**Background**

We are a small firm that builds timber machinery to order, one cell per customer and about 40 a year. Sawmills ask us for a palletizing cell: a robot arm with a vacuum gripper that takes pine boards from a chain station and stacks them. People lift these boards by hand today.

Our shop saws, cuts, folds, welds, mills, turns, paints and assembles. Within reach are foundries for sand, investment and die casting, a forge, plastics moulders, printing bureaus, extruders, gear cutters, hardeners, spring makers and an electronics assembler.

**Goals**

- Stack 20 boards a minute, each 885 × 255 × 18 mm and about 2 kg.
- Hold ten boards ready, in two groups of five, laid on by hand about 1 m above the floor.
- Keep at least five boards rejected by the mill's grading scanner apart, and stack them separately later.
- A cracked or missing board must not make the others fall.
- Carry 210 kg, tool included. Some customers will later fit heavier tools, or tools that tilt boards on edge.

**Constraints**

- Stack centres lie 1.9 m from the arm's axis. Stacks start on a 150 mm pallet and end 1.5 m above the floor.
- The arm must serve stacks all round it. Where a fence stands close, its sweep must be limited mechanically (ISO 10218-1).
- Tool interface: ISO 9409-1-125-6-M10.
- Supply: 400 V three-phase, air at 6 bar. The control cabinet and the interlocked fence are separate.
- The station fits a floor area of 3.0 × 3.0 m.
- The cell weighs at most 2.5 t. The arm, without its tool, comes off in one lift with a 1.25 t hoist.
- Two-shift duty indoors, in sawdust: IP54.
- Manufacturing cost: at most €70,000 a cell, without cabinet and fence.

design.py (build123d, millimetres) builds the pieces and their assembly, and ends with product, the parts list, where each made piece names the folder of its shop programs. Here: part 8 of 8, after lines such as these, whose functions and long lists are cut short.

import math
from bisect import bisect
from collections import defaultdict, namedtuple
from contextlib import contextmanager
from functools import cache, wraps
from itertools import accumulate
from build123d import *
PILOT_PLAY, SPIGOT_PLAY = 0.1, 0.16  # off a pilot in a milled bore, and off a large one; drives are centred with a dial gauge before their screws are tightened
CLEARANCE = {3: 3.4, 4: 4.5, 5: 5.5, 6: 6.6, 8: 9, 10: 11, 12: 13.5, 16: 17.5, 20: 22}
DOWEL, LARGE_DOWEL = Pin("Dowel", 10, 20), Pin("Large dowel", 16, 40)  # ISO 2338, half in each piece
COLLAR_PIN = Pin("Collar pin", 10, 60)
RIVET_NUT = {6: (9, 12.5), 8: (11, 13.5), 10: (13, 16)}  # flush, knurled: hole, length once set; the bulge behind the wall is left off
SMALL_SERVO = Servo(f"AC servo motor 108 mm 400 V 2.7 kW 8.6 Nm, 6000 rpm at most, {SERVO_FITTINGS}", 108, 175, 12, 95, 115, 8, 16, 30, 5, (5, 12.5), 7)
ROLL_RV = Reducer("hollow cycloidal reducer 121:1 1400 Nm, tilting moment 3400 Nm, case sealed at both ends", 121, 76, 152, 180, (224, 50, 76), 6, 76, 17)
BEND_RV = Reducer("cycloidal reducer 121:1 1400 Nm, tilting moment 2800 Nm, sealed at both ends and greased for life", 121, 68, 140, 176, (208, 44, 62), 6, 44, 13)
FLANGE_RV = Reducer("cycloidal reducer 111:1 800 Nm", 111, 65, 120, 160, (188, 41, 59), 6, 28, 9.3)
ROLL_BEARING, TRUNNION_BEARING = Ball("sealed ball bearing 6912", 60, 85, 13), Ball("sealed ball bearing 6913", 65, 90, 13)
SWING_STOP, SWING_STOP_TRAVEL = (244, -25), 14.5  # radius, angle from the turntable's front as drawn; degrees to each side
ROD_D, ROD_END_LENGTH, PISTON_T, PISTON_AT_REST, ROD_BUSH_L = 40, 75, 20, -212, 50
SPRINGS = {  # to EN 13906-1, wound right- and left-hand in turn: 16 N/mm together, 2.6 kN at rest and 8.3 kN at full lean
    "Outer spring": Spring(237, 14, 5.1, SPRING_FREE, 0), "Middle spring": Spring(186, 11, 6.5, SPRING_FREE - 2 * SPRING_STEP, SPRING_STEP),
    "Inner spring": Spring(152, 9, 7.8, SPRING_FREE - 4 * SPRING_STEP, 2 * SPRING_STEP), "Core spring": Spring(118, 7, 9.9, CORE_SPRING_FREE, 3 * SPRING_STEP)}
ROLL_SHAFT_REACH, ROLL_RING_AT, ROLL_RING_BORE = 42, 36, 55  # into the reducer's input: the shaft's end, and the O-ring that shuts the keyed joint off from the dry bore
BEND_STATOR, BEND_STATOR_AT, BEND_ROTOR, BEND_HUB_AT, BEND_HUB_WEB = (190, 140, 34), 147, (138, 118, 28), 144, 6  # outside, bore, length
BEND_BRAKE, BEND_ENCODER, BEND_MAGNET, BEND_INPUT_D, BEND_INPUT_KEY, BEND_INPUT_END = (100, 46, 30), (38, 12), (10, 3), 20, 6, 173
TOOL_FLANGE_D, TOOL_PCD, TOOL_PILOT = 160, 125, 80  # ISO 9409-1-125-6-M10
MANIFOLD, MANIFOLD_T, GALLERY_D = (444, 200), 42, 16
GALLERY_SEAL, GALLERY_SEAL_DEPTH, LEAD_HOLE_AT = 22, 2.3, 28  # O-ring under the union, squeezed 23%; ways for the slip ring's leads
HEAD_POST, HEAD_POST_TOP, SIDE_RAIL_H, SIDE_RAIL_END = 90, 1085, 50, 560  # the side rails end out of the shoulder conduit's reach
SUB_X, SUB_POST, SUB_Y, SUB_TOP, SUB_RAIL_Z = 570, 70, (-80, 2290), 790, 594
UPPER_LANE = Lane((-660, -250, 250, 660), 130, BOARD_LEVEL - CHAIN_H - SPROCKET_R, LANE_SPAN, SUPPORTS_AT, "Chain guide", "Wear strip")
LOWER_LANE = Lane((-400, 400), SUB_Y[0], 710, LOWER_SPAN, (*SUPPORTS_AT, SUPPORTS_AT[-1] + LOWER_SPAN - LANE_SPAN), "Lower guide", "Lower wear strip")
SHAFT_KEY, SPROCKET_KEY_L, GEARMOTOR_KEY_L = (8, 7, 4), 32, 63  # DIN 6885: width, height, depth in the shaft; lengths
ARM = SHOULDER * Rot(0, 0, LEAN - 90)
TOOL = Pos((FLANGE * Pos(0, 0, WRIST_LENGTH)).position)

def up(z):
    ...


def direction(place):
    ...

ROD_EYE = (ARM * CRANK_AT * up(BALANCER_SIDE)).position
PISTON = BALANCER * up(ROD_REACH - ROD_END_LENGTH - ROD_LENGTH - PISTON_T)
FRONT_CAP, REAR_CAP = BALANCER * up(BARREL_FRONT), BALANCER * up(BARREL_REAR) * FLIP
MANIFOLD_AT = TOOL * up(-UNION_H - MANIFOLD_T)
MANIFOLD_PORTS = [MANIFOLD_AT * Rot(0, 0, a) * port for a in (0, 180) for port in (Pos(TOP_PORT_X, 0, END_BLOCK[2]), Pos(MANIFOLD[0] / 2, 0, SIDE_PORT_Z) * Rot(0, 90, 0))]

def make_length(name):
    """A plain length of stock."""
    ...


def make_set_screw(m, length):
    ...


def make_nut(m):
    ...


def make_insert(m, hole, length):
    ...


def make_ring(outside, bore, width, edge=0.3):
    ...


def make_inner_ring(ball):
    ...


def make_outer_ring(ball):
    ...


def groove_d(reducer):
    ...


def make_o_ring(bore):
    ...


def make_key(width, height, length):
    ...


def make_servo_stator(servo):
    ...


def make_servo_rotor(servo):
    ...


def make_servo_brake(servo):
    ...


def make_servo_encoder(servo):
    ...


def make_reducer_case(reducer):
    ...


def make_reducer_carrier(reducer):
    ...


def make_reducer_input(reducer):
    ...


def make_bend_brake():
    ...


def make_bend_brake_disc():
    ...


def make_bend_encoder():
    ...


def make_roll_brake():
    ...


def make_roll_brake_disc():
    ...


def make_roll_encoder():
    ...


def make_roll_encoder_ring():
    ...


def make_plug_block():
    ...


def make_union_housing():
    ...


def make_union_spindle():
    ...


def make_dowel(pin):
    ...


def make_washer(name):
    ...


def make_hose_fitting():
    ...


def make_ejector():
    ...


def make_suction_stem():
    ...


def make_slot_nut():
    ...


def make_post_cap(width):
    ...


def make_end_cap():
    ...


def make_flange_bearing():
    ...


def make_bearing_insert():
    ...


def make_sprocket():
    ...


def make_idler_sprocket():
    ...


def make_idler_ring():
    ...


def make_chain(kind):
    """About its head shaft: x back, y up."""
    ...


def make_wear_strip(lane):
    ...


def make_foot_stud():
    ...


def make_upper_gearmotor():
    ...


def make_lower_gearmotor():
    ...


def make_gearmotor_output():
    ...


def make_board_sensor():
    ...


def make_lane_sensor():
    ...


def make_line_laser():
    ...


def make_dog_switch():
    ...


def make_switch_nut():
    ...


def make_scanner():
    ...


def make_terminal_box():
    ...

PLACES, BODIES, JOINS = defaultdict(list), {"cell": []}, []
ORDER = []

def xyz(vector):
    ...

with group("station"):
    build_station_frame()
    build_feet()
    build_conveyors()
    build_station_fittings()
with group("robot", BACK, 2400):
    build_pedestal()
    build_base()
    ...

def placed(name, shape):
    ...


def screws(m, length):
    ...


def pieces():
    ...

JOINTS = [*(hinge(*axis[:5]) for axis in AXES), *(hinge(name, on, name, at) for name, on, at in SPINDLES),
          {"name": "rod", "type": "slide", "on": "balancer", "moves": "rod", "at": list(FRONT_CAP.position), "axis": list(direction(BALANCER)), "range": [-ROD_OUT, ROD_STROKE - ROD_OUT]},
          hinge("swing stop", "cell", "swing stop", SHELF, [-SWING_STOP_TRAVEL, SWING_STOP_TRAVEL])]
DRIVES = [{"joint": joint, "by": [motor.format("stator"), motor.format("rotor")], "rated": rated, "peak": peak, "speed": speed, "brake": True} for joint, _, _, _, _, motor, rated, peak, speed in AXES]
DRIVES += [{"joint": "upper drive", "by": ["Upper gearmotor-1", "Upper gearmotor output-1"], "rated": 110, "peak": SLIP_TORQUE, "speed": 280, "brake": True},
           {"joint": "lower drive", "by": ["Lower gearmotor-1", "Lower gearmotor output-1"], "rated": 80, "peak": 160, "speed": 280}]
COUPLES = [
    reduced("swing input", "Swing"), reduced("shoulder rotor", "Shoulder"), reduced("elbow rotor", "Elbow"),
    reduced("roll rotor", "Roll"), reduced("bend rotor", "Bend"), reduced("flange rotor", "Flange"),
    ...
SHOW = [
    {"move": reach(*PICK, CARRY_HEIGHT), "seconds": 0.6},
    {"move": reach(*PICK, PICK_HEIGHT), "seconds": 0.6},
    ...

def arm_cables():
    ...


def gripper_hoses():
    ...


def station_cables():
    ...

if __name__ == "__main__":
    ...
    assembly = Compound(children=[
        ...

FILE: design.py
        *placed("Bearing 6912 outer ring", make_outer_ring(ROLL_BEARING)),  # Bearing 6912 outer ring
        *placed("Roll key", make_key(8, 5, 22)),  # Roll key
        *placed("Roll shaft O-ring", make_o_ring(ROLL_RING_BORE)),  # Roll shaft O-ring
        *placed("Roll brake", make_roll_brake()),  # Roll brake
        *placed("Roll brake disc", make_roll_brake_disc()),  # Roll brake disc
        *placed("Roll encoder", make_roll_encoder()),  # Roll encoder
        *placed("Roll encoder ring", make_roll_encoder_ring()),  # Roll encoder ring
        *placed("Roll reducer case", make_reducer_case(ROLL_RV)),  # Roll reducer case
        *placed("Roll reducer carrier", make_reducer_carrier(ROLL_RV)),  # Roll reducer carrier
        *placed("Roll reducer input", make_reducer_input(ROLL_RV)),  # Roll reducer input
        *placed("Plug block", make_plug_block()),  # Plug block
        *placed("Servo 108 stator", make_servo_stator(SMALL_SERVO)),  # Servo 108 stator
        *placed("Servo 108 brake", make_servo_brake(SMALL_SERVO)),  # Servo 108 brake
        *placed("Servo 108 encoder", make_servo_encoder(SMALL_SERVO)),  # Servo 108 encoder
        *placed("Servo 108 rotor", make_servo_rotor(SMALL_SERVO)),  # Servo 108 rotor
        *placed("Flange reducer case", make_reducer_case(FLANGE_RV)),  # Flange reducer case
        *placed("Flange reducer carrier", make_reducer_carrier(FLANGE_RV)),  # Flange reducer carrier
        *placed("Flange reducer input", make_reducer_input(FLANGE_RV)),  # Flange reducer input
        *placed("Dowel", make_dowel(DOWEL)),  # Dowel
        *placed("Large dowel", make_dowel(LARGE_DOWEL)),  # Large dowel
        *placed("Collar pin", make_dowel(COLLAR_PIN)),  # Collar pin
        *placed("Bend reducer case", make_reducer_case(BEND_RV)),  # Bend reducer case
        *placed("Bend reducer carrier", make_reducer_carrier(BEND_RV)),  # Bend reducer carrier
        *placed("Bend reducer input", make_reducer_input(BEND_RV)),  # Bend reducer input
        *placed("Bend O-ring", make_o_ring(groove_d(BEND_RV))),  # Bend O-ring
        *placed("Bend stator", make_ring(BEND_STATOR[0] - PILOT_PLAY, *BEND_STATOR[1:])),  # Bend stator
        *placed("Bend rotor", make_ring(*BEND_ROTOR)),  # Bend rotor
        *placed("Bend brake", make_bend_brake()),  # Bend brake
        *placed("Bend brake disc", make_bend_brake_disc()),  # Bend brake disc
        *placed("Bend encoder", make_bend_encoder()),  # Bend encoder
        *placed("Encoder magnet", make_ring(BEND_MAGNET[0], 0, BEND_MAGNET[1])),  # Encoder magnet
        *placed("Bearing 6913 inner ring", make_inner_ring(TRUNNION_BEARING)),  # Bearing 6913 inner ring
        *placed("Bearing 6913 outer ring", make_outer_ring(TRUNNION_BEARING)),  # Bearing 6913 outer ring
        *placed("Union housing", make_union_housing()),  # Union housing
        *placed("Union spindle", make_union_spindle()),  # Union spindle
        *placed("Stay spacer", make_ring(12, CLEARANCE[6], 5)),  # Stay spacer
        *placed("Slot nut", make_slot_nut()),  # Slot nut
        *placed("End cap", make_end_cap()),  # End cap
        *placed("Head post cap", make_post_cap(HEAD_POST)),  # Head post cap
        *placed("Inner post cap", make_post_cap(SUB_POST)),  # Inner post cap
        *placed("Manifold O-ring", make_o_ring(GALLERY_SEAL)),  # Manifold O-ring
        *placed("Gallery plug", make_set_screw(20, 20)),  # Gallery plug
        *placed("Hose fitting", make_hose_fitting()),  # Hose fitting
        *placed("Ejector", make_ejector()),  # Ejector
        *placed("Suction stem", make_suction_stem()),  # Suction stem
        *placed("Nut M20", make_nut(20)),  # Nut M20
        *placed("Stem nut", make_nut(20)),  # Stem nut
        *placed("Nut M6", make_nut(6)),  # Nut M6
        *placed("Flange bearing", make_flange_bearing()),  # Flange bearing
        *placed("Flange bearing insert", make_bearing_insert()),  # Flange bearing insert
        *placed("Washer M10", make_washer("Washer M10")),  # Washer M10
        *placed("Sprocket", make_sprocket()),  # Sprocket
        *placed("Set screw M8x8", make_set_screw(8, 8)),  # Set screw M8x8
        *placed("Upper gearmotor", make_upper_gearmotor()),  # Upper gearmotor
        *placed("Upper gearmotor output", make_gearmotor_output()),  # Upper gearmotor output
        *placed("Nut M10", make_nut(10)),  # Nut M10
        *placed("Lower gearmotor", make_lower_gearmotor()),  # Lower gearmotor
        *placed("Lower gearmotor output", make_gearmotor_output()),  # Lower gearmotor output
        *placed("Upper chain", make_chain("upper")),  # Upper chain
        *placed("Lower chain", make_chain("lower")),  # Lower chain
        *placed("Wear strip", make_wear_strip(UPPER_LANE)),  # Wear strip
        *placed("Lower wear strip", make_wear_strip(LOWER_LANE)),  # Lower wear strip
        *placed("Drive chain", make_chain("drive")),  # Drive chain
        *placed("Idler sprocket", make_idler_sprocket()),  # Idler sprocket
        *placed("Idler sprocket ring", make_idler_ring()),  # Idler sprocket ring
        *placed("Sprocket key", make_key(*SHAFT_KEY[:2], SPROCKET_KEY_L)),  # Sprocket key
        *placed("Gearmotor key", make_key(*SHAFT_KEY[:2], GEARMOTOR_KEY_L)),  # Gearmotor key
        *placed("Foot stud", make_foot_stud()),  # Foot stud
        *placed("Rivet nut M8", make_insert(8, *RIVET_NUT[8])),  # Rivet nut M8
        *placed("Rivet nut M6", make_insert(6, *RIVET_NUT[6])),  # Rivet nut M6
        *placed("Rivet nut M10", make_insert(10, *RIVET_NUT[10])),  # Rivet nut M10
        *placed("Scanner", make_scanner()),  # Scanner
        *placed("Board sensor", make_board_sensor()),  # Board sensor
        *placed("Lane sensor", make_lane_sensor()),  # Lane sensor
        *placed("Line laser", make_line_laser()),  # Line laser
        *placed("Dog switch", make_dog_switch()),  # Dog switch
        *placed("Switch nut", make_switch_nut()),  # Switch nut
        *placed("Terminal box", make_terminal_box()),  # Terminal box
        *placed("Washer M6", make_washer("Washer M6")),  # Washer M6
        *placed("Washer M8", make_washer("Washer M8")),  # Washer M8
        *placed("Washer M16", make_washer("Washer M16")),  # Washer M16
        *placed("Wide washer M8", make_washer("Wide washer M8")),  # Wide washer M8
        *placed("Timber board", make_length("Timber board")),  # Timber board
        *screws(3, 8),  # Screw M3x8
        *screws(3, 25),  # Screw M3x25
        *screws(4, 10),  # Screw M4x10
        *screws(4, 12),  # Screw M4x12
        *screws(4, 16),  # Screw M4x16
        *screws(4, 25),  # Screw M4x25
        *screws(5, 10),  # Screw M5x10
        *screws(5, 16),  # Screw M5x16
        *screws(5, 20),  # Screw M5x20
        *screws(5, 30),  # Screw M5x30
        *screws(5, 40),  # Screw M5x40
        *screws(6, 8),  # Screw M6x8
        *screws(6, 12),  # Screw M6x12
        *screws(6, 16),  # Screw M6x16
        *screws(6, 20),  # Screw M6x20
        *screws(6, 25),  # Screw M6x25
        *screws(6, 30),  # Screw M6x30
        *screws(6, 40),  # Screw M6x40
        *screws(6, 45),  # Screw M6x45
        *screws(8, 12),  # Screw M8x12
        *screws(8, 16),  # Screw M8x16
        *screws(8, 20),  # Screw M8x20
        *screws(8, 25),  # Screw M8x25
        *screws(8, 30),  # Screw M8x30
        *screws(8, 35),  # Screw M8x35
        *screws(8, 50),  # Screw M8x50
        *screws(8, 65),  # Screw M8x65
        *screws(10, 16),  # Screw M10x16
        *screws(10, 20),  # Screw M10x20
        *screws(10, 25),  # Screw M10x25
        *screws(10, 30),  # Screw M10x30
        *screws(10, 35),  # Screw M10x35
        *screws(10, 45),  # Screw M10x45
        *screws(10, 65),  # Screw M10x65
        *screws(10, 70),  # Screw M10x70
        *screws(10, 75),  # Screw M10x75
        *screws(10, 100),  # Screw M10x100
        *screws(10, 130),  # Screw M10x130
        *screws(12, 35),  # Screw M12x35
        *screws(12, 40),  # Screw M12x40
        *screws(12, 45),  # Screw M12x45
        *screws(12, 55),  # Screw M12x55
        *screws(16, 55),  # Screw M16x55
        *screws(16, 90),  # Screw M16x90
        *screws(16, 110),  # Screw M16x110
        *screws(20, 45),  # Screw M20x45
        *screws(20, 70),  # Screw M20x70
    ])
    product = {
        "name": "Timber palletizing cell",
        "yearly": 40,
        # Screws of the arm are class 12.9. These, the set screws and the balancer's rod end go in with threadlocker.
        # Faces and through threads that close a grease room, a suction chamber or an electrical room, and have no O-ring or foam gasket, get liquid gasket,
        # as do the connector box, its panel and its lid; it is not drawn
        "pieces": pieces(),
        "bodies": BODIES,
        "joins": JOINS,
        "joints": JOINTS,
        "couples": COUPLES,
        "stops": [{"joint": "swing stop", "at": side * SWING_STOP_TRAVEL, "between": ["Stop slider-1", "Base-1"]} for side in (-1, 1)],
        "followers": [{"joint": "swing stop", "between": ["Buffer-1", "Turntable-1"], "pushed": True}],
        "loops": [{"between": ["rod", "lower arm"], "at": list(ROD_EYE), "axis": list(direction(ARM))}],
        "springs": [{"copy": f"{name}-1", "from": ["balancer", xyz((FRONT_CAP * Pos((outside - wire) / 2, 0, -seat)).position)], "to": ["rod", xyz((PISTON * Pos((outside - wire) / 2, 0, PISTON_T + seat)).position)]}
                    for name, (outside, wire, _, _, seat) in SPRINGS.items()],
        "drives": DRIVES,
        "tools": [{"on": "Tool flange-1", "at": xyz(TOOL.position), "payload_kg": 210}],
        # Supply, from the controller's cabinet through the base's keyed sockets.
        #   Motors: 400 V, 15 kVA in all. Drivers 1 to 3 (45, 70 and 45 A peak) each have a 12 mm cable from the power socket's 80 A poles to their motor.
        #     Drivers 4 to 6 (25 A peak) share the 16 mm trunk to the elbow's plug block, then have a 9 mm cable each.
        #   Controls: 24 V, 2 A, always on, from the signal socket to the base's axis board (7 mm) and to the elbow's (8 mm). Each board passes on three
        #     encoder channels, fed at 5 V, 0.1 A, and backed by its 3.6 V battery: one 7 or 5 mm cable to each motor.
        #   Brakes: 24 V, 6 A, a rail of their own, from the power socket to the base's board and through trunk and plug block to the elbow's (4 mm).
        #     Each coil (1 A) has a fuse in its plus and a transistor in its return.
        #     The cabinet's two-channel stop circuit cuts all drives, opens that rail by its contactors and turns the transistors off: either sets the brakes,
        #     while encoders and vacuum stay on. Before each start the cabinet checks that the rail draws nothing with the transistors off.
        #     To free an axis by hand, a release unit with a button for each brake plugs in, in place of the cabinet's cables; like the cabinet, it is left out.
        #   Gripper: 24 V, 0.5 A, and one IO-Link line for each twin ejector, from the elbow's board through the union's slip ring. Air: 6 bar through the union.
        #     Each head has a vacuum circuit of its own, which the controller switches on, blows off and reads by itself; an uncovered head stays shut.
        #   Station, all through the terminal box: 400 V, 4 A, from an inverter with safe torque off to the upper gear motor and from reversing contactors to the lower;
        #     24 V, 1.5 A, to the upper motor's brake and encoder (7 mm), the dog switch, five sensors and the line laser. The inverter ramps each feed down by the encoder, creeps the
        #     last 15 mm at 20 mm/s, and stops and brakes at the dog switch, within 1 mm. No feed starts while a board sensor still sees a board at the stops.
        #   Earth: 6 mm2 from the power socket to the base's earth screw and to the studs of panel and lid, and from the terminal box to the station's screw;
        #     each motor cable's earth core bonds its link.
        #   Breakers are in the cabinet; the gripper's 24 V and each battery have a fuse. The base's board has no gripper, so that socket is spare.
        # Chains and arm run unguarded, inside the plant's interlocked fence, which is not drawn
        "cables": arm_cables() + gripper_hoses() + station_cables(),
        "order": ORDER,
        "show": SHOW,
        "stands": False,
        "mounted": ["Pedestal foot-1", "Centre foot plate-1", *(f"Station foot-{k + 1}" for k in range(len(PLACES["Station foot"])))],
        "spec": {"grams": 2100000, "volts": 400,  # estimate: an arm of 1,000 kg, with gripper, pedestal and station
                 "flows": [{"of": "air", "bar": 6, "in": xyz((MANIFOLD_AT * up(MANIFOLD_T - 2)).position), "out": xyz((port * up(2)).position), "bore": 8} for port in MANIFOLD_PORTS],
                 "mates": [["Tool flange-1", f"PCD {TOOL_PCD}"]]},
    }
